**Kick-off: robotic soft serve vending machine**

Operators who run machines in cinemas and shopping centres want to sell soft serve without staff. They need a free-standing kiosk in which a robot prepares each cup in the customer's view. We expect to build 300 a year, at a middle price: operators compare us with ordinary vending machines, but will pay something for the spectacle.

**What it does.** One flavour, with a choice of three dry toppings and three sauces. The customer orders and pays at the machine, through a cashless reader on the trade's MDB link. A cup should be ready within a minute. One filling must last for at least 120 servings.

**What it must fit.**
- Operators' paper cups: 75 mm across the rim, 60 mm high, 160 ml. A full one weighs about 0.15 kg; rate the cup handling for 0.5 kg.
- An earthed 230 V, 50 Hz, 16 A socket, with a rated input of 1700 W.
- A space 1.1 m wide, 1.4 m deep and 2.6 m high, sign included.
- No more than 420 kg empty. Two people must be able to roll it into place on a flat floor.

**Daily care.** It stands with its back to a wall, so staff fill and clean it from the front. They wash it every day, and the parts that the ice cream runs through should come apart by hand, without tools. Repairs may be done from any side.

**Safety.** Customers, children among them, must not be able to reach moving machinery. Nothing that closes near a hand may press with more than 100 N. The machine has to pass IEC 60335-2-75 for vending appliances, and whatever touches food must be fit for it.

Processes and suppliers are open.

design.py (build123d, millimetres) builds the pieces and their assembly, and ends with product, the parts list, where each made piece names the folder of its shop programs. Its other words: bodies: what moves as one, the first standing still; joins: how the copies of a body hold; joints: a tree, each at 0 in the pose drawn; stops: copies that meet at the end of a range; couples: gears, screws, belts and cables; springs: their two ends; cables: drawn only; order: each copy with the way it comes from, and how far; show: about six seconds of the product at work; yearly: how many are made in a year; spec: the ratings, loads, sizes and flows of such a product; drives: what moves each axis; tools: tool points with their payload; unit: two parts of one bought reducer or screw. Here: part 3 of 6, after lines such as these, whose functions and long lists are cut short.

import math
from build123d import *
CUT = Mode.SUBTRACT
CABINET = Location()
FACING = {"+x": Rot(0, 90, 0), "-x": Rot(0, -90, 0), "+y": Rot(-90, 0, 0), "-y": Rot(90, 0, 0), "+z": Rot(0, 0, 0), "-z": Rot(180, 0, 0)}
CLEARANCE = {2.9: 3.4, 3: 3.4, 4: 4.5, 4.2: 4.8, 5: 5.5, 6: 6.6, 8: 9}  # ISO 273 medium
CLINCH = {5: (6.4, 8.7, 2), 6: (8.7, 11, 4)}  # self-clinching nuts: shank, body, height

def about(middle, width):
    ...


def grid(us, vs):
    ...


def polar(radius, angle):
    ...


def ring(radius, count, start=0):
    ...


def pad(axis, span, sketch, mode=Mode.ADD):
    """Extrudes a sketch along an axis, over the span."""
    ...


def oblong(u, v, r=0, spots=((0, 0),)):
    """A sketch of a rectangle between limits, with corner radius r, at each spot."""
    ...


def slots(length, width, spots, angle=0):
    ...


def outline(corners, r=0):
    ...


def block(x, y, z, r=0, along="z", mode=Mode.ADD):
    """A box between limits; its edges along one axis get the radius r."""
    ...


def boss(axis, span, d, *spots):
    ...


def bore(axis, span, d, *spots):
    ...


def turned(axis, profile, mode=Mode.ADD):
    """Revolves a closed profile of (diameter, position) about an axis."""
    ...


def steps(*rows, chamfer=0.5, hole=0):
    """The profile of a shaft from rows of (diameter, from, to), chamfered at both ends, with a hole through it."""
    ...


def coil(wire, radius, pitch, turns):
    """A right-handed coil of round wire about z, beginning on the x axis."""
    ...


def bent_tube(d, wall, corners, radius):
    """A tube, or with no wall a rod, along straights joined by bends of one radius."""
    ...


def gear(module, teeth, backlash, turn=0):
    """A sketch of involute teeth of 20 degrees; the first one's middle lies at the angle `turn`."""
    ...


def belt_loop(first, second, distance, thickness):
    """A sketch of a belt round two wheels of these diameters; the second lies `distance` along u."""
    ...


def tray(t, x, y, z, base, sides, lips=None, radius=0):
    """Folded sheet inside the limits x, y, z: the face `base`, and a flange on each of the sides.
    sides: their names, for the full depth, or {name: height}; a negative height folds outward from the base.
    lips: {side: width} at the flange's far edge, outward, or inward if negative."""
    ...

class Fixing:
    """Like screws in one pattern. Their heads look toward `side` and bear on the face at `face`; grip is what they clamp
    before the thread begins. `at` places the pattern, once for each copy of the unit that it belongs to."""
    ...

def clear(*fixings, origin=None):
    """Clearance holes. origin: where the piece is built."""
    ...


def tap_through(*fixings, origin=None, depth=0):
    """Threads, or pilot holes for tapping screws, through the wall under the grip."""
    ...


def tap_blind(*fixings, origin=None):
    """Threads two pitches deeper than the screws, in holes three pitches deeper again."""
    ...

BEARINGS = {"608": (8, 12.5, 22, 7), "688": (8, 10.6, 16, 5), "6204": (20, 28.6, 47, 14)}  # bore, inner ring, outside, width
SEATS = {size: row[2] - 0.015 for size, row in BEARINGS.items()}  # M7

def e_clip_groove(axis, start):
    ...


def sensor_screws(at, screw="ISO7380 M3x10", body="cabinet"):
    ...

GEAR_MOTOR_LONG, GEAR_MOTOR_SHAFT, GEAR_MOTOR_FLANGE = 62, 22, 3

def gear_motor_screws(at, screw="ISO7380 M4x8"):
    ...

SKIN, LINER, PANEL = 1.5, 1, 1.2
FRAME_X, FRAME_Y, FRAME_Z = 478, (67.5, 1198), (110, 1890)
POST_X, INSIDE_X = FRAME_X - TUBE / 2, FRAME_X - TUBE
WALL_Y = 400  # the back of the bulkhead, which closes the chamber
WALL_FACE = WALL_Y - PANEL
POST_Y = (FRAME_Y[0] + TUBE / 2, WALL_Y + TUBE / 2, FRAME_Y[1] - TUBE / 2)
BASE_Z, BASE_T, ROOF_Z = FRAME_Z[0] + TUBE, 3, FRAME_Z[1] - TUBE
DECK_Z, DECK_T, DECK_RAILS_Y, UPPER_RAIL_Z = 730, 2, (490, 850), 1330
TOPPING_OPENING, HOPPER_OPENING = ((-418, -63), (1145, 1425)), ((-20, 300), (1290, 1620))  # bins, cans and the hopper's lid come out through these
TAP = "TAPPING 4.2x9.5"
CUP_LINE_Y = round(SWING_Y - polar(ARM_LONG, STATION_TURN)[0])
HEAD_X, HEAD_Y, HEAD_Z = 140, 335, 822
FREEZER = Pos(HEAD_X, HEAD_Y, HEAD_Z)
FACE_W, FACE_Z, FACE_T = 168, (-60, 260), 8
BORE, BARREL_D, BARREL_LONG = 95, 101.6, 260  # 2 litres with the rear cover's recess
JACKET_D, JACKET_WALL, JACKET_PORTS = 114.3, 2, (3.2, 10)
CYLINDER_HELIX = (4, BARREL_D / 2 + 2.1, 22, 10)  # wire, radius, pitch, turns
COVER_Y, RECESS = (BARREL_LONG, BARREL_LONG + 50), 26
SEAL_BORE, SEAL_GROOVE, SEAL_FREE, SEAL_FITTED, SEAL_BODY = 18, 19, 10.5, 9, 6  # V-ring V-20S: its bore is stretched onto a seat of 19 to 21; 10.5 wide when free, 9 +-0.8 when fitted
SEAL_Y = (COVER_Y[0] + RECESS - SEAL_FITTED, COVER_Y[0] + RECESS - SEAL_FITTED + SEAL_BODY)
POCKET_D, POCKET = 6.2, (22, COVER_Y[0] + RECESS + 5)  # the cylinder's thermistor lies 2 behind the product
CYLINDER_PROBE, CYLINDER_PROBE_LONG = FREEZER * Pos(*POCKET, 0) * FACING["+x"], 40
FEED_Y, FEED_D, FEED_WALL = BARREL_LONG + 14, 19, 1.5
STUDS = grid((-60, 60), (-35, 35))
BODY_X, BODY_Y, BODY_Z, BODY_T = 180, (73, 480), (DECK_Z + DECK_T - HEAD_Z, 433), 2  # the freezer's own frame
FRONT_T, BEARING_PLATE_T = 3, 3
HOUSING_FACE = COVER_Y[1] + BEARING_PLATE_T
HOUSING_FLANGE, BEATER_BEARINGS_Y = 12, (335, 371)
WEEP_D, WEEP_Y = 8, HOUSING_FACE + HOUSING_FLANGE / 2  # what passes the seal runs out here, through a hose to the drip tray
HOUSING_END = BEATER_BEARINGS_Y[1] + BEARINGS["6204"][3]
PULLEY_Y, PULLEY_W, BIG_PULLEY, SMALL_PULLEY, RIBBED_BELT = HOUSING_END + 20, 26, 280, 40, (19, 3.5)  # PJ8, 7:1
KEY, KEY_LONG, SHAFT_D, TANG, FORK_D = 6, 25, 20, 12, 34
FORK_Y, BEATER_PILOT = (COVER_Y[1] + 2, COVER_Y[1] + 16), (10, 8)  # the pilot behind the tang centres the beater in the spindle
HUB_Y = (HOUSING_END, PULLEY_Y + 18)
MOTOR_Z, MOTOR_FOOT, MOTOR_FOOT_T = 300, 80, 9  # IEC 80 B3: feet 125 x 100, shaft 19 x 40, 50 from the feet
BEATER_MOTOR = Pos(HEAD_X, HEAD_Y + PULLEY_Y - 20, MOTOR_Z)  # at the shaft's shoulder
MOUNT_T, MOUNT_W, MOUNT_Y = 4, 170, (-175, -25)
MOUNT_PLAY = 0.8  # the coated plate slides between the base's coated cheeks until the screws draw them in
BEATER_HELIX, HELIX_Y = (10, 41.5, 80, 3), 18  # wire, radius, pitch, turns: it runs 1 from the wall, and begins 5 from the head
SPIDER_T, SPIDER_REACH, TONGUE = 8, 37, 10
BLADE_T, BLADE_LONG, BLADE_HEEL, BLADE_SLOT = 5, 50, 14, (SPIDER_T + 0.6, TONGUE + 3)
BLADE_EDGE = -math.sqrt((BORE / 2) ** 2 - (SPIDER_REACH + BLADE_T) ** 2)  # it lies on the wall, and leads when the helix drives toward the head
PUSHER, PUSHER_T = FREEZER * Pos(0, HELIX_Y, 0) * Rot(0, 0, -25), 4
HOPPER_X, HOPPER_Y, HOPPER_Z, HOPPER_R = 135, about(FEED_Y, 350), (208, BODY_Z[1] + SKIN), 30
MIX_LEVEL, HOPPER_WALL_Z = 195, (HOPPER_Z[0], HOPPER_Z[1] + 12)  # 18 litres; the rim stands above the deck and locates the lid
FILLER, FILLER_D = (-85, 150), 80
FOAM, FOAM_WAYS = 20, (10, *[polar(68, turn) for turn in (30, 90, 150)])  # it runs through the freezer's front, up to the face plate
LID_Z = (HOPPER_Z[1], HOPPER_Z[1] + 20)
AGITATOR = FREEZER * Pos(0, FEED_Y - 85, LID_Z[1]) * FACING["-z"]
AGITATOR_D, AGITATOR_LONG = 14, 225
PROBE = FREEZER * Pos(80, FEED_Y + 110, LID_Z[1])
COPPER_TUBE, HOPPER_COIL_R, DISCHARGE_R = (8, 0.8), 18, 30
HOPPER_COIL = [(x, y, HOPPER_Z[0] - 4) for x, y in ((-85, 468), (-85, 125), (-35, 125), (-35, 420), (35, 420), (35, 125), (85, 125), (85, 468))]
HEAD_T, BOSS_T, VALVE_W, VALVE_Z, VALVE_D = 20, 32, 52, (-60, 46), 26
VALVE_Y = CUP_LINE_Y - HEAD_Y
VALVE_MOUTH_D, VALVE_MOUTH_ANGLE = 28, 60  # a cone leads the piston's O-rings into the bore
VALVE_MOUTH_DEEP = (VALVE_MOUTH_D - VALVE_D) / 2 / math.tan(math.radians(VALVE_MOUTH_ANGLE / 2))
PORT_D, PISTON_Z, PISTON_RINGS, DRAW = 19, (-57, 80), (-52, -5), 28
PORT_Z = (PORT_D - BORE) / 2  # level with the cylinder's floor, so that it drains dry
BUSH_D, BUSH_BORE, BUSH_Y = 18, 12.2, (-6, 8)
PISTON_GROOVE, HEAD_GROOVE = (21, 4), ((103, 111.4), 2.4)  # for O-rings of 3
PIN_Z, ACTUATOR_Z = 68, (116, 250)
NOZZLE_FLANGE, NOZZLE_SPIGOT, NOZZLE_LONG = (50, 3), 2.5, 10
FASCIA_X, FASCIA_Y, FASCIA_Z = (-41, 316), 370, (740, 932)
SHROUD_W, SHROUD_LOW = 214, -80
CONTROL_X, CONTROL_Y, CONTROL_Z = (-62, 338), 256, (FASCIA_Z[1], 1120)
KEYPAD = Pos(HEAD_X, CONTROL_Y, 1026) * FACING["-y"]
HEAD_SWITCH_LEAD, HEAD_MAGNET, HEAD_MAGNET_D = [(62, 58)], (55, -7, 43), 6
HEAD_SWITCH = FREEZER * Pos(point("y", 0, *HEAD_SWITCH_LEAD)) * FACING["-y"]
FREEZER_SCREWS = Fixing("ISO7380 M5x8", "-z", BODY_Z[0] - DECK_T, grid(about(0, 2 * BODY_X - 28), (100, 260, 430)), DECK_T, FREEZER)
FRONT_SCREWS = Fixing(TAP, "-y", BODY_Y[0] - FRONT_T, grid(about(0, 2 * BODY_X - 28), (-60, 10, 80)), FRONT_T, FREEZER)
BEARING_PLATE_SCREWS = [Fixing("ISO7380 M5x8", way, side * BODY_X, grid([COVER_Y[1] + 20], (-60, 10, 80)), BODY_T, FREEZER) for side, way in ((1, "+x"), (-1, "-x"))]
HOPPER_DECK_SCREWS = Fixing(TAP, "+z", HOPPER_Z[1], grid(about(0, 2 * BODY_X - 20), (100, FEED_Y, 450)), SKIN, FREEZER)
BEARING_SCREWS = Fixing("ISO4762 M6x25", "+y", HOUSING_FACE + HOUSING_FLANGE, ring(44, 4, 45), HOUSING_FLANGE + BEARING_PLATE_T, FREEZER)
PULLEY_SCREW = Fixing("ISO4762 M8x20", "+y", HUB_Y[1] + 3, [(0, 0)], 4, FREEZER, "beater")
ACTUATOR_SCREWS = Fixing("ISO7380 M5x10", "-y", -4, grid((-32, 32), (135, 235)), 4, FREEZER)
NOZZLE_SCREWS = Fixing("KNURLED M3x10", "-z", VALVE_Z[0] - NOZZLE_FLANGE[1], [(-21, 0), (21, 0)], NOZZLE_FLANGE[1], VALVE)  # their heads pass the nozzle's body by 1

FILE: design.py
HEAD_SWITCH_SCREWS = sensor_screws(HEAD_SWITCH, "ISO7380 M3x12")
MOTOR_SCREWS = Fixing("ISO7380 M8x20", "+z", MOTOR_FOOT_T - MOTOR_FOOT, grid((-62.5, 62.5), (-150, -50)), MOTOR_FOOT_T + MOUNT_T, BEATER_MOTOR)
TENSION_SCREWS = [Fixing("ISO7380 M8x16", way, side * (MOUNT_W / 2 + MOUNT_T), grid((-150, -50), [-MOTOR_FOOT - 25]), 2 * MOUNT_T + MOUNT_PLAY / 2, BEATER_MOTOR) for side, way in ((1, "+x"), (-1, "-x"))]
MOTOR_BASE_SCREWS = Fixing("ISO7380 M6x12", "+z", BASE_Z + BASE_T + MOUNT_T - MOTOR_Z, grid((-50, 50), (-150, -50)), MOUNT_T, BEATER_MOTOR)
SMALL_PULLEY_SCREW = Fixing("ISO4026 M6x8", "-z", -17.5, [(0, 20)], 0, BEATER_MOTOR, "beater motor")
AGITATOR_MOTOR_SCREWS = gear_motor_screws(AGITATOR)
AGITATOR_SCREW = Fixing("ISO4026 M4x5", "+x", 7.5, [(0, 15)], 0, AGITATOR, "agitator")
FASCIA_SCREWS = Fixing(TAP, "-y", WALL_FACE - PANEL, grid((-10, HEAD_X, 290), [FASCIA_Z[0] - 9]), PANEL)
SHROUD_SCREWS = Fixing(TAP, "+y", FASCIA_Y + PANEL - HEAD_Y, grid((-96, 96), (-60, 90)), PANEL, FREEZER)
CONTROL_BOX_SCREWS = Fixing(TAP, "-y", WALL_FACE - PANEL, grid((-30, HEAD_X, 300), [CONTROL_Z[1] + 9]), PANEL)
KEYPAD_SCREWS = Fixing(TAP, "+z", 5, grid((-114, 114), (-62, 62)), 5, KEYPAD)


def make_face_plate():
    with BuildPart() as plate:
        block(about(0, FACE_W), (0, FACE_T), FACE_Z, 6, "y")
        bore("y", (0, FACE_T), BARREL_D + 0.2)
        bore("y", (0, FACE_T), 8, *STUDS)
        bore("y", (0, FACE_T), 7, *HEAD_SWITCH_LEAD)
        tap_through(ACTUATOR_SCREWS, HEAD_SWITCH_SCREWS, origin=FREEZER, depth=FACE_T)
    return plate.part


def make_cylinder():
    with BuildPart() as cylinder:
        turned("y", [(BORE + 2, 0), (BARREL_D, 0), (BARREL_D, BARREL_LONG), (BORE, BARREL_LONG), (BORE, 1)])
    return cylinder.part


def make_cylinder_helix():
    with BuildPart() as helix:  # leads the refrigerant round the cylinder
        coil(*CYLINDER_HELIX)
    return helix.part


def make_jacket():
    with BuildPart() as jacket:
        boss("y", (FACE_T, BARREL_LONG), JACKET_D)
        bore("y", (FACE_T, BARREL_LONG), JACKET_D - 2 * JACKET_WALL)
        bore("x", (-JACKET_D, 0), JACKET_PORTS[0], (FACE_T + 7, 0))  # capillary in
        bore("x", (-JACKET_D, 0), JACKET_PORTS[1], (BARREL_LONG - 9, 0))  # suction out
    return jacket.part


def make_rear_cover():
    with BuildPart() as cover:
        (y0, y1), floor = COVER_Y, COVER_Y[0] + RECESS
        turned("y", [(BORE, y0), (JACKET_D, y0), (JACKET_D, y1 - 1), (JACKET_D - 2, y1), (60, y1), (60, y1 - 3), (SHAFT_D + 1, y1 - 3), (SHAFT_D + 1, floor + 1), (SHAFT_D + 3, floor), (BORE, floor)])
        bore("x", (POCKET[0], JACKET_D), POCKET_D, (POCKET[1], 0))
        bore("z", (0, JACKET_D), FEED_D - 2 * FEED_WALL, (0, FEED_Y))
        bore("z", (JACKET_D / 2 - 4, JACKET_D), FEED_D + 0.1, (0, FEED_Y))
        tap_blind(BEARING_SCREWS)
    return cover.part


def make_cylinder_probe():
    with BuildPart() as probe:
        turned("z", steps((6, 0, CYLINDER_PROBE_LONG)))
    return probe.part


def make_feed_pipe():
    with BuildPart() as pipe:
        z = (JACKET_D / 2 - 4, HOPPER_Z[0] + SKIN)
        boss("z", z, FEED_D, (0, FEED_Y))
        bore("z", z, FEED_D - 2 * FEED_WALL, (0, FEED_Y))
    return pipe.part


def make_air_tube():
    with BuildPart() as tube:  # stands above the mix and lets air in with it; the side hole sets the overrun
        seat = HOPPER_Z[0] + SKIN
        turned("z", steps((FEED_D - 2 * FEED_WALL - 0.3, seat - 15, seat), (20, seat, seat + MIX_LEVEL + 15), hole=11))
        bore("x", (0, 10), 4, (0, seat + 10))
    return tube.part


def make_freezer_front():
    with BuildPart() as front:
        y = (BODY_Y[0] - FRONT_T, BODY_Y[0])
        block((-BODY_X, BODY_X), y, (BODY_Z[0] + 4, 100), 5, "y")
        bore("y", y, JACKET_D + 0.2)
        bore("y", y, 12, (-88, 0))
        bore("y", y, *FOAM_WAYS)
        clear(FRONT_SCREWS)
    return front.part


def freezer_side(side):
    x = tuple(sorted((side * BODY_X, side * (BODY_X - 22))))
    tray(BODY_T, x, BODY_Y, BODY_Z, "+x" if side > 0 else "-x", "-y -z +z")
    block(x, (110, 290), (-45, 120), 15, "x", CUT)
    clear(BEARING_PLATE_SCREWS[side < 0])
    FREEZER_SCREWS.drill(CLINCH[5][0], DECK_T, DECK_T + BODY_T)
    tap_through(FRONT_SCREWS, HOPPER_DECK_SCREWS)


def make_clinch_nut(d):
    with BuildPart() as nut:
        shank, body, high = CLINCH[d]
        turned("z", [(d, -0.9), (shank, -0.9), (shank, 0), (body, 0), (body, high), (d, high)])
    return nut.part


def make_right_freezer_side():
    with BuildPart() as side:
        freezer_side(1)
    return side.part


def make_left_freezer_side():
    with BuildPart() as side:
        freezer_side(-1)
        tap_through(SHELF_SIDE_SCREWS, origin=FREEZER)
    return side.part


def make_bearing_plate():
    with BuildPart() as plate:
        tray(BEARING_PLATE_T, about(0, 2 * (BODY_X - BODY_T)), (COVER_Y[1], COVER_Y[1] + 30), (BODY_Z[0] + 12, 100), "-y", "-x +x")
        bore("y", (COVER_Y[1], HOUSING_FACE), 60.3)
        clear(BEARING_SCREWS)
        tap_through(*BEARING_PLATE_SCREWS, VALVE_SCREWS, origin=FREEZER)
    return plate.part


def make_bearing_housing():
    with BuildPart() as housing:
        (front, rear), seat, width = BEATER_BEARINGS_Y, SEATS["6204"], BEARINGS["6204"][3]
        nose, flange_end = COVER_Y[1] - 2.5, HOUSING_FACE + HOUSING_FLANGE
        turned("y", [(seat + 2, nose), (59, nose), (59.96, nose + 0.5), (59.96, HOUSING_FACE), (108, HOUSING_FACE), (108, flange_end), (62, flange_end), (62, HOUSING_END - 1), (60, HOUSING_END),
                     (seat + 1, HOUSING_END), (seat, HOUSING_END - 0.5), (seat, rear - 0.1), (41, rear - 0.1), (41, front + width), (seat, front + width), (seat, front - 2), (seat + 2, front - 3)])
        bore("z", (-60, 0), WEEP_D, (0, WEEP_Y))
        clear(BEARING_SCREWS)
    return housing.part

def make_bearing_spacer():
    with BuildPart() as spacer:  # the pulley's screw clamps the inner rings through it; it is 0.1 longer than the housing's shoulder, so the balls stay free
        turned("y", steps((27, BEATER_BEARINGS_Y[0] + BEARINGS["6204"][3], BEATER_BEARINGS_Y[1]), hole=SHAFT_D + 0.1))
    return spacer.part


def make_beater_spindle():
    with BuildPart() as spindle:
        turned("y", steps((FORK_D, FORK_Y[0], BEATER_BEARINGS_Y[0] - 2), (28, BEATER_BEARINGS_Y[0] - 2, BEATER_BEARINGS_Y[0]), (SHAFT_D, BEATER_BEARINGS_Y[0], HUB_Y[1] - 1)))
        block(about(0, FORK_D + 2), FORK_Y, about(0, TANG + 0.1), mode=CUT)
        bore("y", (FORK_Y[0], FORK_Y[1] + BEATER_PILOT[1] + 1), BEATER_PILOT[0])
        pad("z", (SHAFT_D / 2 - 3.5, SHAFT_D), slots(KEY_LONG, KEY, [(0, PULLEY_Y)], 90), CUT)  # DIN 6885 A
        tap_blind(PULLEY_SCREW)
    return spindle.part


def make_key():
    with BuildPart() as key:
        pad("z", (-3.5, KEY - 3.5), slots(KEY_LONG, KEY, [(0, 0)], 90))
    return key.part


def make_big_pulley():
    with BuildPart() as pulley:  # its ribs are left off
        (a, b), rim = about(PULLEY_Y, PULLEY_W), BIG_PULLEY - 16
        turned("y", [(SHAFT_D + 0.02, HUB_Y[0]), (28, HUB_Y[0]), (28, HUB_Y[0] + 2), (52, HUB_Y[0] + 2), (52, PULLEY_Y - 3), (rim, PULLEY_Y - 3), (rim, a), (BIG_PULLEY, a), (BIG_PULLEY, b), (rim, b),
                     (rim, PULLEY_Y + 3), (52, PULLEY_Y + 3), (52, HUB_Y[1]), (SHAFT_D + 0.02, HUB_Y[1])])
        bore("y", (a, b), 66, *ring(82, 6))
        block(about(0, KEY + 0.02), HUB_Y, (0, SHAFT_D / 2 + 2.8), mode=CUT)
    return pulley.part


def make_small_pulley():
    with BuildPart() as pulley:  # its ribs are left off
        turned("y", [(19.02, 1), (46, 1), (46, 9), (SMALL_PULLEY, 9), (SMALL_PULLEY, 31), (46, 31), (46, 36), (19.02, 36)])
        block(about(0, KEY + 0.02), (1, 36), (0, 12.3), mode=CUT)
        bore("z", (-SMALL_PULLEY, 0), 6, *SMALL_PULLEY_SCREW.spots)
    return pulley.part


def make_ribbed_belt():
    with BuildPart() as belt:
        pad("y", about(PULLEY_Y, RIBBED_BELT[0]), Rot(0, 0, -90) * belt_loop(BIG_PULLEY, SMALL_PULLEY, HEAD_Z - MOTOR_Z, RIBBED_BELT[1]))
    return belt.part


def make_beater_stator():
    with BuildPart() as motor:
        turned("y", [(19.1, 0), (90, 0), (140, -22), (140, -185), (154, -185), (154, -235), (120, -248), (0, -248), (0, -200), (19.1, -200), (19.1, -160), (76, -160), (76, -40), (19.1, -40)])
        for turn in (-20, 0, 20, 40, 60, 120, 140, 160, 180, 200):
            pad("y", (-180, -28), Rot(0, 0, turn) * oblong((65, 78), (-1.5, 1.5)))
        block(about(0, 80), (-140, -60), (60, 112), 6)
        block(about(0, 155), (-165, -35), (-MOTOR_FOOT, MOTOR_FOOT_T - MOTOR_FOOT), 6)
        block(about(0, 80), (-165, -35), (-MOTOR_FOOT, -55))
        clear(MOTOR_SCREWS)
    return motor.part


def make_beater_rotor():
    with BuildPart() as rotor:
        turned("y", [(0, 40), (18, 40), (19, 39.5), (19, -40.1), (75.4, -40.1), (75.4, -159.9), (19, -159.9), (19, -199.9), (0, -199.9)])
        pad("z", (6, 12), slots(30, KEY, [(0, 20)], 90))
    return rotor.part


def make_motor_plate():
    with BuildPart() as plate:
        tray(MOUNT_T, about(0, MOUNT_W - MOUNT_PLAY), MOUNT_Y, (-MOTOR_FOOT - 40, -MOTOR_FOOT), "+z", "-x +x")
        clear(MOTOR_SCREWS, *TENSION_SCREWS)
    return plate.part


def make_motor_base():
    with BuildPart() as base:  # the slots set the belt's tension
        x = about(0, MOUNT_W + 2 * MOUNT_T)
        tray(MOUNT_T, x, MOUNT_Y, (BASE_Z + BASE_T - MOTOR_Z, -MOTOR_FOOT - 5), "-z", "-x +x")
        pad("x", x, slots(24, CLEARANCE[8], TENSION_SCREWS[0].spots, 90), CUT)
        clear(MOTOR_BASE_SCREWS)
    return base.part


def make_beater_shaft():
    with BuildPart() as shaft:
        end = FORK_Y[1] - 0.5
        turned("y", steps((12, -5, 8.5), (SHAFT_D, 8.5, end), (BEATER_PILOT[0] - 0.05, end, end + BEATER_PILOT[1]), chamfer=1))
        turned("y", [(d, y) for d, ys in ((SEAL_GROOVE, SEAL_Y), (SHAFT_D + 1, SEAL_Y[::-1])) for y in ys], CUT)
        for side in (-1, 1):
            block(about(0, 30), (end - 15, end), (side * TANG / 2, side * SHAFT_D), mode=CUT)
    return shaft.part


def make_shaft_seal():
    """Sits in the shaft's groove and comes out with the beater. Its lip runs on the rear cover's floor, and the mix presses it on."""
    with BuildPart() as seal:
        (y0, y1), lip = SEAL_Y, SEAL_Y[0] + SEAL_FREE
        turned("y", [(SEAL_BORE, y0), (30, y0), (30, y1 - 2), (27, y1 - 0.5), (36, lip - 1.4), (34, lip), (23, y1 + 1), (23, y1), (SEAL_BORE, y1)])
    return seal.part


def make_spider():
    with BuildPart() as spider:  # the helix is welded to its horn, and a blade lies loose on its tongue
        y, horn, shoulder = about(0, SPIDER_T), BEATER_HELIX[1] - BEATER_HELIX[0] / 2 - 0.3, SPIDER_REACH - 0.5
        half = [(-horn, 5), (-8, 19), (8, 19), (shoulder, 10), (shoulder, TONGUE / 2), (SPIDER_REACH + BLADE_T + 1, TONGUE / 2)]
        pad("y", y, outline(half + [(x, -z) for x, z in reversed(half)], 1))
        bore("y", y, SHAFT_D + 0.2)
    return spider.part


def make_pusher():
    with BuildPart() as pusher:  # a slanted vane that drives the product into the head's port
        root = -SHAFT_D / 2 - 0.1
        pad("y", about(0, PUSHER_T), outline([(-6, root), (6, root), (15, -30), (15, -44), (-15, -44), (-15, -30)], 2))
    return pusher.part


def make_beater_helix():
    with BuildPart() as helix:  # drives the product toward the head
        coil(*BEATER_HELIX)
    return helix.part


def make_blade():
    """It floats on its tongue: the product, running up the bevel, presses the edge on the wall and so takes up wear."""
    with BuildPart() as blade:
        x0, x1 = SPIDER_REACH, SPIDER_REACH + BLADE_T
        pad("y", about(0, BLADE_LONG), outline([(x0, BLADE_HEEL), (x1, BLADE_HEEL), (x1, BLADE_EDGE), (x1 - 0.6, BLADE_EDGE), (x0, BLADE_EDGE + 10)]))
        block((x0, x1), about(0, BLADE_SLOT[0]), about(0, BLADE_SLOT[1]), 2, "x", CUT)
    return blade.part


def make_hopper():
    with BuildPart() as hopper:
        tray(SKIN, (-HOPPER_X, HOPPER_X), HOPPER_Y, HOPPER_WALL_Z, "-z", "-x +x", radius=HOPPER_R)
        bore("z", (HOPPER_Z[0], HOPPER_Z[0] + SKIN), FEED_D + 0.2, (0, FEED_Y))
    return hopper.part


def make_hopper_end():
    with BuildPart() as end:
        block((-HOPPER_X, HOPPER_X), (0, SKIN), HOPPER_WALL_Z)
        fillet(end.edges().filter_by(Axis.Y).group_by(Axis.Z)[0], HOPPER_R + SKIN)
    return end.part


def make_hopper_deck():
    with BuildPart() as deck:
        z = (BODY_Z[1], HOPPER_Z[1])
        block((-BODY_X, BODY_X), BODY_Y, z, 5)
        block(about(0, 2 * HOPPER_X + 0.4), about(FEED_Y, HOPPER_Y[1] - HOPPER_Y[0] + 2 * SKIN + 0.4), z, mode=CUT)
        clear(HOPPER_DECK_SCREWS)
    return deck.part


def make_hopper_coil():
    with BuildPart() as pipe:
        bent_tube(*COPPER_TUBE, HOPPER_COIL, HOPPER_COIL_R)
    return pipe.part


def make_insulation():
    with BuildPart() as foam:
        y = (HOPPER_Y[0] - FOAM, HOPPER_Y[1] + FOAM - 2)
        block(about(0, 2 * (HOPPER_X + FOAM)), y, (HOPPER_Z[0] - FOAM - 8, BODY_Z[1]), 15, "y")
        boss("y", (BODY_Y[0], COVER_Y[1]), JACKET_D + 2 * FOAM)
        front = (FACE_T, BODY_Y[0] - FRONT_T)
        boss("y", front, JACKET_D + 2 * FOAM)
        block(about(0, FACE_W), front, (FACE_Z[0] - FOAM, FACE_Z[0]), mode=CUT)
        block((-FACE_W / 2, 0), front, about(0, 5), mode=CUT)  # the capillary's way
        boss("y", (front[1], BODY_Y[0]), *FOAM_WAYS)
        boss("z", (0, HOPPER_Z[0]), FEED_D + 2 * FOAM, (0, FEED_Y))
        block((-HOPPER_X, HOPPER_X), (HOPPER_Y[0] - SKIN, HOPPER_Y[1] + SKIN), (HOPPER_Z[0], BODY_Z[1] + 100), HOPPER_R + SKIN, "y", CUT)
        block(about(0, 182), (119, y[1]), (HOPPER_Z[0] - 8.2, HOPPER_Z[0]), mode=CUT)
        bore("y", (FACE_T, COVER_Y[1]), JACKET_D + 0.1)
        bore("x", (0, JACKET_D), 8, (POCKET[1], 0))
        bore("z", (0, HOPPER_Z[0]), FEED_D + 0.1, (0, FEED_Y))
        bore("x", (-JACKET_D, 0), 14, (BARREL_LONG - 9, 0))
    return foam.part


def make_hopper_lid():
    with BuildPart() as lid:
        tray(2, about(0, 2 * HOPPER_X + 7), about(FEED_Y, HOPPER_Y[1] - HOPPER_Y[0] + 10), LID_Z, "+z", "-x +x -y +y")
        z = (LID_Z[1] - 2, LID_Z[1])
        bore("z", z, 10, (0, FEED_Y - 85))
        bore("z", z, FILLER_D, FILLER)
        bore("z", z, 10.5, tuple((FREEZER.inverse() * PROBE).position)[:2])
        tap_through(AGITATOR_MOTOR_SCREWS, origin=FREEZER)
    return lid.part


def make_filler_cap():
    with BuildPart() as cap:  # the mix is topped up here; for washing, the lid is unplugged and lifted out through the same opening
        turned("z", steps((FILLER_D - 0.6, -6, 0), (FILLER_D + 10, 0, 4), (30, 4, 18)))
    return cap.part


def make_level_probe():
    with BuildPart() as probe:
        turned("z", [(0, 18), (16, 18), (16, 0), (10, 0), (10, -12), (5, -12), (5, -215), (0, -215)])
    return probe.part


def make_agitator_shaft():
    with BuildPart() as shaft:
        turned("z", steps((AGITATOR_D, 6, AGITATOR_LONG)))
        bore("z", (6, GEAR_MOTOR_SHAFT + 2), 6)
        bore("x", (0, 8), 4, *AGITATOR_SCREW.spots)
    return shaft.part


def make_paddle():
    with BuildPart() as paddle:
        r, z = AGITATOR_D / 2, AGITATOR_LONG
        pad("y", (-1, 1), outline([(r, z), (-r, z), (-r, z - 25), (-60, z - 25), (-60, z + 12), (60, z + 12), (60, z - 25), (r, z - 25)]))
        fillet([e for e in paddle.edges().filter_by(Axis.Y) if abs(e.center().X) > 50], 6)
    return paddle.part


def make_head():
    with BuildPart() as head:
        block(about(0, 148), (-HEAD_T, 0), about(0, 98), 14, "y")
        boss("y", (-HEAD_T, 0), 118)
        fillet([e for e in head.edges().filter_by(Axis.Y) if abs(abs(e.center().Z) - 49) < 0.01 and abs(e.center().X) < 40], 10)
        with BuildSketch(mode=Mode.PRIVATE) as bulge:
            Circle(39)
            add(oblong(about(0, VALVE_W), VALVE_Z, 6))
            fillet([v for v in bulge.vertices() if abs(Vector(v).length - 39) < 0.01 and abs(v.X) < VALVE_W / 2 + 0.01], 8.5)
        pad("y", (-BOSS_T, -HEAD_T), bulge.sketch)
        block(about(0, VALVE_W), (VALVE_Y - VALVE_W / 2, -HEAD_T), VALVE_Z, 6, "y")
        boss("y", (0, 8), BORE - 0.4)
        (inner, outer), deep = HEAD_GROOVE
        turned("y", [(inner, 0), (outer, 0), (outer, -deep), (inner, -deep)], CUT)
        bore("y", BUSH_Y, BUSH_D)
        bore("y", (VALVE_Y, 8), PORT_D, (0, PORT_Z))  # its edge, which the lower O-ring passes, is rounded when the head is polished
        block(about(0, PORT_D), (0, 8), (-BORE / 2, PORT_Z), mode=CUT)
        bore("z", VALVE_Z, VALVE_D, (0, VALVE_Y))
        with Locations((0, VALVE_Y, VALVE_Z[1] - VALVE_MOUTH_DEEP / 2)):
            Cone(VALVE_D / 2, VALVE_MOUTH_D / 2, VALVE_MOUTH_DEEP, mode=CUT)
        bore("y", (-HEAD_T, 0), CLEARANCE[8], *STUDS)
        bore("z", (HEAD_MAGNET[2], HEAD_MAGNET[2] + 2 * HEAD_MAGNET_D), HEAD_MAGNET_D + 0.1, HEAD_MAGNET[:2])
        tap_blind(NOZZLE_SCREWS, origin=FREEZER)
    return head.part


def make_head_magnet():
    with BuildPart() as magnet:
        boss("z", (0, HEAD_MAGNET_D), HEAD_MAGNET_D)
    return magnet.part


def make_beater_bush():
    with BuildPart() as bush:
        turned("y", steps((BUSH_D + 0.06, *BUSH_Y), hole=BUSH_BORE))
    return bush.part


def make_head_stud():
    with BuildPart() as stud:
        turned("z", steps((8, -45, 0)))
    return stud.part


def make_knob_hub():
    with BuildPart() as hub:
        turned("z", [(8, 0), (24, 0), (24, 3), (18, 6), (18, 30), (10, 30), (10, 38), (0, 38), (0, 22), (8, 22)])
    return hub.part


def make_knob_grip():
    with BuildPart() as grip:
        pad("z", (30, 42), Rot(0, 0, 45) * oblong((-9.5, 9.5), (-9.5, 9.5), 4))
        fillet(grip.faces().sort_by(Axis.Z)[-1].edges(), 2)
        bore("z", (30, 38), 10)
    return grip.part


def make_piston():
    with BuildPart() as piston:
        turned("z", steps((VALVE_D - 0.15, *PISTON_Z), chamfer=1))
        for z in PISTON_RINGS:
            low, high = about(z, PISTON_GROOVE[1])
            turned("z", [(PISTON_GROOVE[0], low), (VALVE_D, low), (VALVE_D, high), (PISTON_GROOVE[0], high)], CUT)
        bore("z", (PIN_Z - 10, PISTON_Z[1]), 12.2)
        bore("y", (-VALVE_D, 0), CLEARANCE[4], (0, PIN_Z))
        bore("y", (0, VALVE_D), 4, (0, PIN_Z))
    return piston.part


def make_star_nozzle():
    with BuildPart() as nozzle:
        top, seat, tip, (wide, thick) = VALVE_Z[0] + NOZZLE_SPIGOT, VALVE_Z[0], VALVE_Z[0] - NOZZLE_LONG, NOZZLE_FLANGE
        turned("z", [(0, tip), (26, tip), (28, tip + 1), (28, seat - thick), (wide, seat - thick), (wide, seat), (VALVE_D - 0.08, seat), (VALVE_D - 0.08, top - 0.5), (VALVE_D - 1, top),
                     (21, top), (21, tip + 3), (0, tip + 3)])
        clear(NOZZLE_SCREWS)
        pad("z", (tip, tip + 3), outline([polar(13 if k % 2 else 5, 30 * k) for k in range(12)], 1.1), CUT)
    return nozzle.part


def make_actuator_case():
    with BuildPart() as case:
        block(about(0, 40), (VALVE_Y - 18, -4), ACTUATOR_Z, 10)
        block(about(0, 80), (-4, 0), (ACTUATOR_Z[0] + 8, ACTUATOR_Z[1] - 4), 5, "y")
        bore("z", (ACTUATOR_Z[0], ACTUATOR_Z[0] + 40), 12.1, (0, VALVE_Y))
        bore("z", (ACTUATOR_Z[0] + 40, ACTUATOR_Z[0] + 50 + DRAW), 18.2, (0, VALVE_Y))
        clear(ACTUATOR_SCREWS)
    return case.part


def make_actuator_rod():
    with BuildPart() as rod:
        turned("z", steps((12, PIN_Z - 8, ACTUATOR_Z[0] + 40), (18, ACTUATOR_Z[0] + 40, ACTUATOR_Z[0] + 50)))
        bore("y", (-6, 6), 4.1, (0, PIN_Z))
    return rod.part


def make_fascia():
    with BuildPart() as fascia:
        tray(PANEL, FASCIA_X, (FASCIA_Y, WALL_FACE), FASCIA_Z, "-y", "-x +x -z", {"-z": 17})
        block(about(HEAD_X, FACE_W + 2), (FASCIA_Y, FASCIA_Y + PANEL), (HEAD_Z + FACE_Z[0] - 1, FASCIA_Z[1] + 20), 4, "y", CUT)
        clear(FASCIA_SCREWS, SHROUD_SCREWS, origin=CABINET)
    return fascia.part


def make_shroud():
    with BuildPart() as shroud:  # a thermal break round the cold face plate
        top, back = FASCIA_Z[1] - HEAD_Z - 1, FASCIA_Y - HEAD_Y
        loft([Plane.XZ.offset(-y) * oblong(about(0, width), (low, top), 3) for y, width, low in ((2, FACE_W + 6, FACE_Z[0] - 3), (back, SHROUD_W, SHROUD_LOW))])
        block(about(0, FACE_W + 1), (0, back), (FACE_Z[0] - 0.5, top + 20), 4, "y", CUT)
        sill = FACE_Z[0] - 0.5  # a gutter under the plate leads its condensate back, clear of the rail, to drip into the tray
        block(about(0, FACE_W + 6), (-8, 14), (sill - 8, sill))
        pad("x", about(0, FACE_W), outline([(-6, sill), (-6, sill - 3), (back - 2, sill - 7.5), (back - 2, sill)]), CUT)
        bore("z", (SHROUD_LOW, sill), 6, (0, back - 5.5))
        tap_through(SHROUD_SCREWS)
    return shroud.part


def make_control_box():
    with BuildPart() as box:
        tray(PANEL, CONTROL_X, (CONTROL_Y, WALL_FACE), CONTROL_Z, "-y", "-x +x -z +z", {"+z": 17})
        floor = (CONTROL_Z[0], CONTROL_Z[0] + PANEL)
        block(about(HEAD_X, FACE_W + 2), (HEAD_Y - 1, WALL_Y + 20), floor, 3, mode=CUT)
        block(about(HEAD_X, VALVE_D + 4), (CUP_LINE_Y - 18, WALL_Y), floor, 10, mode=CUT)
        block(about(HEAD_X, 2 * FACE_W), (CONTROL_Y + 15, WALL_FACE - 20), (CONTROL_Z[1] - PANEL, CONTROL_Z[1]), 8, mode=CUT)  # under the lid: the way to the actuator's plug
        bore("y", (CONTROL_Y, CONTROL_Y + PANEL), 16, (HEAD_X + 80, KEYPAD.position.Z))
        clear(CONTROL_BOX_SCREWS)
        tap_through(KEYPAD_SCREWS, origin=CABINET)
    return box.part


def make_control_lid():
    with BuildPart() as lid:
        tray(PANEL, (CONTROL_X[0] + 2, CONTROL_X[1] - 2), (CONTROL_Y - 2.5, WALL_FACE - 5), (CONTROL_Z[1] - 10, CONTROL_Z[1] + PANEL), "+z", "-y")
        clear(HANDLE_SCREWS[1], origin=CABINET)
    return lid.part


def make_keypad():
    with BuildPart() as keypad:
        block(about(0, 248), about(0, 164), (0, 5), 8)
        block(about(0, 204), about(0, 150), (4, 5), 3, mode=CUT)
        block(about(0, 120), about(35, 45), (4, 5), 3)
        boss("z", (4, 5.5), 24, *grid((-54, -18, 18, 54), [-15]))
        clear(KEYPAD_SCREWS)
    return keypad.part


# ---------------------------------------------------------------- refrigeration

COMPRESSOR, CONDENSER = Pos(-250, 720, BASE_Z + BASE_T), Pos(-40, 1085, BASE_Z + BASE_T)
STUB_X, STUB_Z, CONDENSER_W, CONDENSER_H, CONDENSER_DEEP = 45, 290, 480, 420, 90
FAN = CONDENSER * Pos(0, -CONDENSER_DEEP / 2, CONDENSER_H / 2) * FACING["-y"]
DISCHARGE = [(COMPRESSOR * Pos(STUB_X, 0, z)).position for z in (STUB_Z - 10, CONDENSER_H + 10)]
DISCHARGE.append(Vector(DISCHARGE[1].X, CONDENSER.position.Y, DISCHARGE[1].Z))
DRIER = CONDENSER * Pos(200, 0, CONDENSER_H + 10)
VALVES = [FREEZER * Pos(x, COVER_Y[1], 75) * FACING["-y"] for x in (-130, 130)]

COMPRESSOR_SCREWS = Fixing("ISO4762 M6x30", "+z", 20, grid((-110, 110), (-70, 70)), 20, COMPRESSOR)
CONDENSER_SCREWS = Fixing("ISO7380 M6x10", "+z", 2, grid(about(0, CONDENSER_W + 28), (-28, 28)), 2, CONDENSER)
DUCT_SCREWS = [Fixing("ISO7380 M4x8", way, side * (CONDENSER_W / 2 + LINER), grid([CONDENSER_DEEP / 2 - 10], (80, CONDENSER_H - 40)), LINER, CONDENSER) for side, way in ((1, "+x"), (-1, "-x"))]
FAN_SCREWS = Fixing("ISO7380 M5x10", "+z", 2, grid((-175, 175), (-175, 175)), 2, FAN)


def make_compressor():
    with BuildPart() as compressor:
        block(about(0, 190), about(0, 165), (20, 270), 80)
        fillet(compressor.faces().sort_by(Axis.Z)[-1].edges(), 45)
        block(about(0, 250), about(0, 170), (16, 20), 15)
        boss("z", (0, 16), 30, *COMPRESSOR_SCREWS.spots)  # rubber mounts
        block(about(0, 70), (-115, -70), (110, 180), 6, "y")  # terminal box
        boss("z", (250, STUB_Z), 12, (STUB_X, 0), (-STUB_X, 0))
        bore("z", (STUB_Z - 10, STUB_Z), 8.1, (STUB_X, 0), (-STUB_X, 0))
        clear(COMPRESSOR_SCREWS)
    return compressor.part


def make_condenser():
    with BuildPart() as condenser:
        y = about(0, CONDENSER_DEEP)
        block(about(0, CONDENSER_W), y, (0, CONDENSER_H))
        pad("y", y, oblong((-5, 5), (45, CONDENSER_H - 45), 0, [(x, 0) for x in range(-156, 157, 13)]), CUT)  # air passages between the fins
        block(about(0, CONDENSER_W + 50), y, (0, 2))
        inlet, top = DISCHARGE[-1].X - CONDENSER.position.X, (CONDENSER_H, CONDENSER_H + 20)
        block(about(inlet, 16), about(0, 20), top)
        bore("y", (-10, 0), 8.1, (inlet, CONDENSER_H + 10))
        boss("z", top, 12, (200, 0))
        bore("z", (CONDENSER_H + 10, top[1]), 8.1, (200, 0))
        clear(CONDENSER_SCREWS)
        tap_through(FAN_SCREWS, *DUCT_SCREWS, origin=CONDENSER, depth=12)
    return condenser.part


def make_air_duct():
    with BuildPart() as duct:  # leads all the warm air out through the rear panel; the base plate is its floor
        tray(LINER, about(0, CONDENSER_W + 2 * LINER), (CONDENSER_DEEP / 2 - 20, FRAME_Y[1] - CONDENSER.position.Y - 1), (5, CONDENSER_H + 2 * LINER), "+z", "-x +x")
        clear(*DUCT_SCREWS)
    return duct.part


def make_fan_case():
    with BuildPart() as case:
        block(about(0, 380), about(0, 380), (0, 2), 10)
        boss("z", (0, 70), 312)
        bore("z", (0, 70), 308)
        for turn in (45, 135):
            pad("z", (66, 70), Rot(0, 0, turn) * oblong((-155, 155), (-6, 6)))
        for d in range(130, 300, 40):
            turned("z", [(d, 67), (d + 6, 67), (d + 6, 70), (d, 70)])
        boss("z", (62, 110), 92)
        bore("z", (62, 100), 12.1)
        bore("z", (80, 96), 40.2)
        clear(FAN_SCREWS)
    return case.part


def make_fan_rotor():
    with BuildPart() as rotor:
        turned("z", [(0, 12), (80, 12), (80, 58), (12, 58), (12, 80.1), (40, 80.1), (40, 95.9), (0, 95.9)])
        with Locations([Rot(0, 0, turn) * Pos(90, 0, 35) * Rot(28, 0, 0) for turn in range(0, 360, 72)]):
            Box(110, 75, 1.5)
    return rotor.part


def make_discharge_line():
    with BuildPart() as pipe:
        bent_tube(*COPPER_TUBE, DISCHARGE, DISCHARGE_R)
    return pipe.part


def make_drier():
    with BuildPart() as drier:
        turned("z", [(0, 0), (8, 0), (8, 18), (24, 28), (24, 78), (8, 88), (8, 98), (0, 98)])
    return drier.part


def make_solenoid_valve():
    with BuildPart() as valve:
        block(about(0, 56), about(0, 20), (0, 2))
        block(about(0, 24), about(0, 20), (2, 22))
        block(about(0, 32), about(0, 36), (22, 58), 5)
        bore("z", (0, 2), CLEARANCE[4], *VALVE_SCREWS.spots)
    return valve.part


VALVE_SCREWS = Fixing("ISO7380 M4x8", "+z", 2, [(-22, 0), (22, 0)], 2, VALVES)


# ---------------------------------------------------------------- cup separator and magazine

CUP_X, CUPS_Z = 388, 780
CUPS = Pos(CUP_X, CUP_LINE_Y, CUPS_Z)
CUPS_WALL = WALL_FACE - CUP_LINE_Y
SEPARATOR_D, THROAT, SEPARATOR_BASE, SEPARATOR_TOP, COLLAR_Z = 160, 77, 19, 42, (58, 78)
MODULE, RING_TEETH, CAM_TEETH, PINION_TEETH, BACKLASH = 1.25, 72, 16, 24, 0.25
CAM_R = MODULE * (RING_TEETH + CAM_TEETH) / 2
PINION_R = CAM_R + MODULE * (CAM_TEETH + PINION_TEETH) / 2
CAM_SPOTS, CAM_D, CAM_CORE, CAM_FLOOR, CAM_PIN = ring(CAM_R, 6, 30), 38, 31, 4, 6  # the cams clear the cup's wall by 0.4 and lie 1.5 under its rim
CAMS = [CUPS * Rot(0, 0, turn) * Pos(CAM_R, 0, 0) for turn in range(30, 360, 60)]
GEAR_Z = (SEPARATOR_BASE + 0.2, SEPARATOR_BASE + 8.2)
RING_BORE, PINION_BORE, WEDGE_TOP = 81, 5.97, 7.3
CUP_MOTOR = CUPS * Pos(0, PINION_R, SEPARATOR_TOP) * FACING["-z"]
CUP_TUBE_D, CUP_TUBE_WALL, CUP_TUBE_Z = 90, 3, (COLLAR_Z[0] + 4, 985)  # 160 cups at 5.5
TUBE_HOLDERS = [CUPS * Pos(0, 0, z) for z in (375, 920)]
CUP_SENSOR = Pos(CUP_X, WALL_FACE, 715) * FACING["-y"]

SEPARATOR_SCREWS = Fixing("ISO7380 M4x30", "+z", SEPARATOR_TOP, ring(70, 6), SEPARATOR_TOP - SEPARATOR_BASE, CUPS)
SEPARATOR_FOOT_SCREWS = Fixing("ISO7380 M4x10", "-z", -2, [spot for spot in ring(70, 6) if abs(spot[1]) > 1], 2, CUPS)
CUP_MOTOR_SCREWS = gear_motor_screws(CUP_MOTOR, "ISO7380 M4x12")
CUP_BRACKET_SCREWS = Fixing(TAP, "-y", CUPS_WALL - 2, grid((-42, 42), [-28]), 2, CUPS)
TUBE_HOLDER_SCREWS = Fixing(TAP, "-y", CUPS_WALL - 2, grid((-35, 35), [-18]), 2, TUBE_HOLDERS)
CUP_SENSOR_SCREWS = sensor_screws(CUP_SENSOR, "TAPPING 2.9x13")


def separator_outline():
    with BuildSketch() as sketch:
        Circle(SEPARATOR_D / 2)
        with Locations((0, PINION_R - 10)):
            RectangleRounded(68, 64, 14)  # the motor's lobe
        fillet([v for v in sketch.vertices() if abs(abs(v.X) - 34) < 0.01 and abs(Vector(v).length - SEPARATOR_D / 2) < 0.01], 6.5)
    return sketch.sketch


def make_separator_base():
    with BuildPart() as base:
        pad("z", (0, SEPARATOR_BASE), separator_outline())
        bore("z", (0, SEPARATOR_BASE), THROAT)
        bore("z", (CAM_FLOOR, SEPARATOR_BASE), CAM_D + 1.5, *CAM_SPOTS)
        bore("z", (0, CAM_FLOOR), CAM_PIN + 0.3, *CAM_SPOTS)
        tap_through(SEPARATOR_SCREWS, depth=SEPARATOR_BASE)
    return base.part


def make_separator_cover():
    with BuildPart() as cover:
        roof = GEAR_Z[1] + 0.2
        pad("z", (SEPARATOR_BASE, SEPARATOR_TOP), separator_outline())
        boss("z", (SEPARATOR_TOP, SEPARATOR_TOP + 8), 130)
        block(about(0, 130), (60, 65), (SEPARATOR_TOP, SEPARATOR_TOP + 8), mode=CUT)  # clears the motor
        boss("z", (SEPARATOR_TOP, COLLAR_Z[0]), 118)
        boss("z", (COLLAR_Z[0], COLLAR_Z[0] + 4), CUP_TUBE_D + 0.5)
        bore("z", (SEPARATOR_BASE, COLLAR_Z[0] + 4), THROAT)
        turned("z", [(RING_BORE - 0.2, SEPARATOR_BASE), (95, SEPARATOR_BASE), (95, roof), (RING_BORE - 0.2, roof)], CUT)
        bore("z", (SEPARATOR_BASE, roof), MODULE * (CAM_TEETH + 2) + 1.5, *CAM_SPOTS)
        bore("z", (SEPARATOR_BASE, roof), MODULE * (PINION_TEETH + 2) + 1.5, (0, PINION_R))
        bore("z", (roof, roof + 6), CAM_PIN + 0.3, *CAM_SPOTS)
        bore("z", (roof, SEPARATOR_TOP), 14, (0, PINION_R))
        clear(SEPARATOR_SCREWS)
        tap_blind(CUP_MOTOR_SCREWS, origin=CUPS)
    return cover.part


def make_cup_cam():
    """The shelf carries the stack. As its gap comes round, the wedge above it parts the lowest cup from the next."""
    with BuildPart() as cam:
        low = CAM_FLOOR + 0.2
        underside = lambda turn: 5.6 + (turn - 10) * 0.012 if turn > 10 else max(0.2, 5.6 + (turn - 10) * 0.09)  # level between two rims, then down past the shelf
        boss("z", (0.5, GEAR_Z[1] + 5), CAM_PIN)
        boss("z", (low, low + 2.5), CAM_D)
        pad("z", (low, low + 2.5), outline([(0, 0), polar(40, -50), polar(40, 0), polar(40, 50)]), CUT)
        wedge = [Plane((0, 0, 0), x_dir=(*polar(1, turn), 0), z_dir=(*polar(1, turn - 90), 0)) * oblong((CAM_CORE / 2 - 2, CAM_D / 2), (low + underside(turn), low + WEDGE_TOP))
                 for turn in range(70, -61, -10)]
        loft(wedge, ruled=True)
        boss("z", (low, GEAR_Z[0] - 0.4), CAM_CORE)
        pad("z", (GEAR_Z[0] - 0.4, GEAR_Z[1]), gear(MODULE, CAM_TEETH, BACKLASH, 180 / CAM_TEETH))
    return cam.part


def make_ring_gear():
    with BuildPart() as wheel:
        pad("z", GEAR_Z, gear(MODULE, RING_TEETH, BACKLASH))
        bore("z", GEAR_Z, RING_BORE)
    return wheel.part


def make_cup_pinion():
    with BuildPart() as pinion:
        pad("z", GEAR_Z, gear(MODULE, PINION_TEETH, BACKLASH))
        bore("z", GEAR_Z, PINION_BORE)
    return pinion.part


def make_tube_collar():
    with BuildPart() as collar:
        turned("z", steps((CUP_TUBE_D + 12, *COLLAR_Z), chamfer=1, hole=CUP_TUBE_D + 0.8))
    return collar.part


def make_cup_tube():
    with BuildPart() as tube:
        z = (CUP_TUBE_Z[0], CUP_TUBE_Z[1] + CUP_TUBE_D)
        boss("z", z, CUP_TUBE_D)
        bore("z", z, CUP_TUBE_D - 2 * CUP_TUBE_WALL)
        split(bisect_by=Plane((0, 0, CUP_TUBE_Z[1]), z_dir=(0, -1, 1)), keep=Keep.BOTTOM)  # cups go in over the low front, under the ceiling
    return tube.part


def make_cup_bracket():
    with BuildPart() as bracket:
        x, low = about(0, 116), -38
        tray(2, x, (-70, CUPS_WALL), (low, 0), "+z", "-x +x +y")
        pad("x", x, outline([(-70, -12), (30, -12), (CUPS_WALL - 16, low), (-70, low)]), CUT)
        bore("z", (-2, 0), THROAT + 5)
        clear(SEPARATOR_FOOT_SCREWS, CUP_BRACKET_SCREWS)
    return bracket.part


def make_tube_holder():
    with BuildPart() as holder:
        wide = CUP_TUBE_D + 14
        tray(2, about(0, wide), (0, CUPS_WALL), (-28, 0), "+z", "+y")
        boss("z", (-2, 0), wide)
        bore("z", (-2, 0), CUP_TUBE_D + 0.6)
        clear(TUBE_HOLDER_SCREWS)
    return holder.part


# ---------------------------------------------------------------- toppings and sauces

BIN_X, AUGER_Z = (-186, -138, -90), 1030
BINS = [Pos(x, WALL_Y, AUGER_Z) for x in BIN_X]
BIN_R, BIN_H, BIN_Y, BIN_WALL, DRAFT = 18.5, 250, (10, 230), 2, 1

BIN_FOOT_X, BIN_FOOT_Y, BIN_FOOT_T = (8, 17), (30, 210), 1.2  # four ribs under the round trough, on which the bin stands upright
SPOUT_D, SPOUT_BORE, SPOUT_Y = 28, 24, (CUP_LINE_Y + 8 - WALL_Y, BIN_Y[0] + 6)
AUGER_JOURNAL, AUGER_TANG = 10, (3, 6)  # the tang's thickness and length
BIN_HOLES = (SPOUT_D + 0.1, AUGER_JOURNAL + 0.3)
BIN_SLIDE, BIN_LIFT = AUGER_TANG[1] + 1, 136  # a bin is drawn off its drive, lifted, and taken out by the front
AUGER_WIRE, AUGER_R, AUGER_PITCH, AUGER_TURNS = 3, 9.5, 20, 15
AUGER_HUB_Y, AUGER_CLIP_Y = (BIN_Y[1] - 25, BIN_Y[1] + 11), BIN_Y[1] + 0.6
AUGER_DOG_Y = (AUGER_HUB_Y[1] + 0.5 - AUGER_TANG[1], BIN_Y[1] + 30)
SHELF_X, SHELF_Z, SHELF_BACK = (-215, HEAD_X - BODY_X), AUGER_Z - BIN_R, WALL_Y + AUGER_DOG_Y[1] + 3
AUGER_PLATE_T = 5
AUGER_MOTORS = [Pos(x, SHELF_BACK + AUGER_PLATE_T, AUGER_Z) * FACING["-y"] * Rot(0, 0, 90) for x in BIN_X]
TOPPING_X, TOPPING_Z = (-366, -65), (985, CONTROL_Z[1])
OUTLET_X, OUTLET_Y, OUTLET_Z = (-210, -66), (CONTROL_Y, 350), (770, TOPPING_Z[0] - 1)
PUMP_BOX_X, PUMP_BOX_Z = (-325, -43), (600, CONTROL_Z[0] - 2)
NOZZLE_TIP, OUTLET_AT, OUTLET_D, OUTLET_WALL = 742, (-101, CUP_LINE_Y), 22, 1
SAUCE_NOZZLES = [Pos(x, CUP_LINE_Y, OUTLET_Z[0] + PANEL) for x in (-180, -159, -138)]
SPARE_NOZZLES = [Pos(x, CUP_LINE_Y - 20, OUTLET_Z[0] + PANEL) for x in (-120, -80)]  # for two more sauces; nothing is piped to them
NOZZLE_D, NOZZLE_BORE = 10, 4.5
FUNNEL_MOUTH, FUNNEL_Z, FUNNEL_WALL = (about(BIN_X[1], 130), about(CUP_LINE_Y, 48)), (795, TOPPING_Z[0] + PANEL), 1.8
PUMP_SPOTS, PUMP_MOTOR_D = [(x, 680) for x in (-280, -216, -152)], 32
PUMPS = [Pos(x, WALL_FACE, z) * FACING["-y"] for x, z in PUMP_SPOTS]
PILLAR_SPOTS = grid((PUMP_BOX_X[0] + 14, PUMP_BOX_X[1] - 14), [PUMP_BOX_Z[0] + 18]) + grid([PUMP_BOX_X[0] + 14], (790, PUMP_BOX_Z[1] - 18))
PILLAR_LONG = WALL_FACE - OUTLET_Y[1] - PANEL
CAN, CAN_X, CAN_Y, CAN_CAP = (60, 180, 200), (-385, -320, -255), 525, -60  # 2 litres; they stand beside the bins, behind the same panel
CAN_RACK = ((-INSIDE_X, SHELF_X[0]), (WALL_Y + 9, 640), (965, 1085))
CANS = [Pos(x, CAN_Y, CAN_RACK[2][0] + PANEL) for x in CAN_X]
HANDLES = [Pos(x, CONTROL_Y + 40, TOPPING_Z[1] + PANEL) for x in (-240, HEAD_X)]  # on the lids of the topping box and the control box

SHELF_WALL_SCREWS = Fixing(TAP, "+y", WALL_Y + 2, grid((-190, -120), [SHELF_Z - 48]), 2)
SHELF_SIDE_SCREWS = Fixing(TAP, "-x", SHELF_X[1] - 2, grid((450, 620), [SHELF_Z - 25]), 2)
AUGER_MOTOR_SCREWS = gear_motor_screws(AUGER_MOTORS, "ISO7380 M4x6")
AUGER_PLATE_SCREWS = Fixing("ISO7380 M4x8", "+y", SHELF_BACK + AUGER_PLATE_T, grid(about(BIN_X[1], 110), [SHELF_Z - 28]), AUGER_PLATE_T)
AUGER_SCREWS = [Fixing("ISO4026 M3x4", "+x", 6.5, [(0, 15)], 0, motor, f"auger {k + 1}") for k, motor in enumerate(AUGER_MOTORS)]
TOPPING_BOX_SCREWS = Fixing(TAP, "-y", WALL_FACE - PANEL, grid([TOPPING_X[0] - 9], (1010, 1095)) + grid((-340, -240), [TOPPING_Z[0] - 9]), PANEL)
HANDLE_SCREWS = [Fixing("ISO7380 M4x8", "-z", -PANEL, [(-48, 0), (48, 0)], PANEL, place) for place in HANDLES]
PUMP_SCREWS = Fixing("TAPPING 2.9x9.5", "+z", 3, [(-25, 0), (25, 0)], 3, PUMPS)
PILLAR_SCREWS = Fixing("ISO7380 M4x8", "-y", OUTLET_Y[1], PILLAR_SPOTS, PANEL)
PILLAR_REAR_SCREWS = Fixing("ISO7380 M4x8", "+y", WALL_Y, PILLAR_SPOTS, PANEL)
OUTLET_SCREWS = Fixing(TAP, "-y", OUTLET_Y[1] - PANEL, grid((OUTLET_X[0] - 8, OUTLET_X[1] + 8), (790, 910)), PANEL)
CAN_RACK_SCREWS = Fixing("ISO7380 M4x8", "+x", CAN_RACK[0][0] + PANEL, grid([POST_Y[1] + 5], (CAN_RACK[2][0] + 20, CAN_RACK[2][1] - 20)), PANEL)
RACK_SHELF_SCREWS = Fixing(TAP, "-x", CAN_RACK[0][1] - PANEL, grid((450, 620), [SHELF_Z - 25]), PANEL)
BASE_FIXINGS = (COMPRESSOR_SCREWS, CONDENSER_SCREWS, MOTOR_BASE_SCREWS)
BASE_NUTS = sum(len(fixing.places) for fixing in BASE_FIXINGS)


def bin_body(inset, top):
    """The bin's outside, or with an inset its room: a round trough with drafted walls."""
    slope, r = math.tan(math.radians(DRAFT)), BIN_R - inset
    with BuildSketch() as across:
        with BuildLine():
            Polyline((-r, 0), (-r - slope * top, top), (r + slope * top, top), (r, 0))
            ThreePointArc((r, 0), (0, -r), (-r, 0))
        make_face()
    y0, y1 = BIN_Y[0] + inset, BIN_Y[1] - inset
    with BuildPart() as body:
        pad("y", (y0 - 10, y1 + 10), across.sketch)
        pad("x", about(0, 60), outline([(y0 + slope * 30, -30), (y1 - slope * 30, -30), (y1 + slope * top, top), (y0 - slope * top, top)]), Mode.INTERSECT)
    return body.part


def bin_outside():
    with BuildPart() as body:
        add(bin_body(0, BIN_H))
        for side in (-1, 1):
            soles = oblong([side * x for x in BIN_FOOT_X], about(0, BIN_FOOT_T), spots=grid([0], BIN_FOOT_Y))
            extrude((Plane.XY.offset(-BIN_R) * soles).faces(), amount=BIN_R, taper=-DRAFT)
    return body.part


def make_topping_bin():
    with BuildPart() as canister:
        add(bin_outside())
        add(bin_body(BIN_WALL, BIN_H + 1), mode=CUT)
        for y, d in zip(BIN_Y, BIN_HOLES):
            bore("y", about(y, 12), d)
    return canister.part


def make_spout():
    with BuildPart() as spout:
        boss("y", SPOUT_Y, SPOUT_D)
        bore("y", SPOUT_Y, SPOUT_BORE)
    return spout.part


def make_auger():
    with BuildPart() as auger:
        coil(AUGER_WIRE, AUGER_R, AUGER_PITCH, AUGER_TURNS)
    return auger.part


def make_auger_hub():
    with BuildPart() as hub:  # a clip keeps it in the bin, and its slot plugs onto the dog
        turned("y", steps((2 * AUGER_R - AUGER_WIRE - 0.1, AUGER_HUB_Y[0], BIN_Y[1] - 3), (AUGER_JOURNAL, BIN_Y[1] - 3, AUGER_HUB_Y[1])))
        e_clip_groove("y", AUGER_CLIP_Y)
        block(about(0, 2 * AUGER_JOURNAL), (AUGER_HUB_Y[1] - AUGER_TANG[1], AUGER_HUB_Y[1]), about(0, AUGER_TANG[0] + 0.2), mode=CUT)
    return hub.part


def make_auger_dog():
    with BuildPart() as dog:  # stays on the motor
        y0, y1 = AUGER_DOG_Y
        turned("y", steps((14, y0, y1)))
        for side in (-1, 1):
            block(about(0, 14), (y0, y0 + AUGER_TANG[1]), (side * AUGER_TANG[0] / 2, side * 7), mode=CUT)
        bore("y", (y1 - 16, y1), 6)
        bore("z", (0, 8), 3, (0, SHELF_BACK + AUGER_PLATE_T - WALL_Y - 15))
    return dog.part


def make_bin_pad():
    with BuildPart() as cushion:  # on the back of the topping panel, it presses the bins onto their dogs
        block(about(BIN_X[1], 130), (WALL_FACE, WALL_FACE + 12), (TOPPING_OPENING[1][0] + 15, TOPPING_OPENING[1][0] + 40))
    return cushion.part


def make_topping_shelf():
    with BuildPart() as shelf:
        tray(2, SHELF_X, (WALL_Y, SHELF_BACK), (SHELF_Z - 60, SHELF_Z), "+z", {"-y": 58, "+x": 40, "-x": 40, "+y": 40})
        clear(SHELF_WALL_SCREWS, SHELF_SIDE_SCREWS)
        tap_through(AUGER_PLATE_SCREWS, RACK_SHELF_SCREWS)
        pad("z", (SHELF_Z - 2, SHELF_Z), slots(10 + BIN_SLIDE, 10, grid(BIN_X, [WALL_Y + (sum(BIN_Y) - BIN_SLIDE) / 2]), 90), CUT)  # room for the bins' gate marks
    return shelf.part


def make_auger_plate():
    with BuildPart() as plate:
        y = (SHELF_BACK, SHELF_BACK + AUGER_PLATE_T)
        block(about(BIN_X[1], 146), y, (SHELF_Z - 40, AUGER_Z + 34), 4, "y")
        bore("y", y, 10, *[(x, AUGER_Z) for x in BIN_X])
        clear(AUGER_PLATE_SCREWS)
        tap_through(AUGER_MOTOR_SCREWS, origin=CABINET)
    return plate.part


def make_bin_lid():
    with BuildPart() as lid:
        top = AUGER_Z + BIN_H + LINER
        tray(LINER, about(BIN_X[1], 146), (WALL_Y + BIN_Y[0] - 6.5, WALL_Y + BIN_Y[1] + 6.5), (top - 14, top), "+z", "-x +x -y +y")
    return lid.part


def make_topping_box():
    with BuildPart() as box:
        tray(PANEL, TOPPING_X, (CONTROL_Y, WALL_FACE), TOPPING_Z, "-y", "-x +x -z", {"-x": 17, "-z": 17})
        block(*FUNNEL_MOUTH, (TOPPING_Z[0], TOPPING_Z[0] + PANEL), 12, mode=CUT)
        clear(TOPPING_BOX_SCREWS)
    return box.part


def make_topping_lid():
    with BuildPart() as lid:
        tray(PANEL, about(sum(TOPPING_X) / 2, TOPPING_X[1] - TOPPING_X[0] + 5), (CONTROL_Y - 2.5, WALL_FACE - 5), (TOPPING_Z[1] - 12, TOPPING_Z[1] + PANEL), "+z", "-x +x -y")
        clear(HANDLE_SCREWS[0], origin=CABINET)
    return lid.part


def make_handle():
    with BuildPart() as handle:
        pad("y", (-5, 5), outline([(-54, 0), (-42, 0), (-40, 18), (40, 18), (42, 0), (54, 0), (50, 26), (-50, 26)], 1.5))
        tap_through(HANDLE_SCREWS[0], depth=10)
    return handle.part
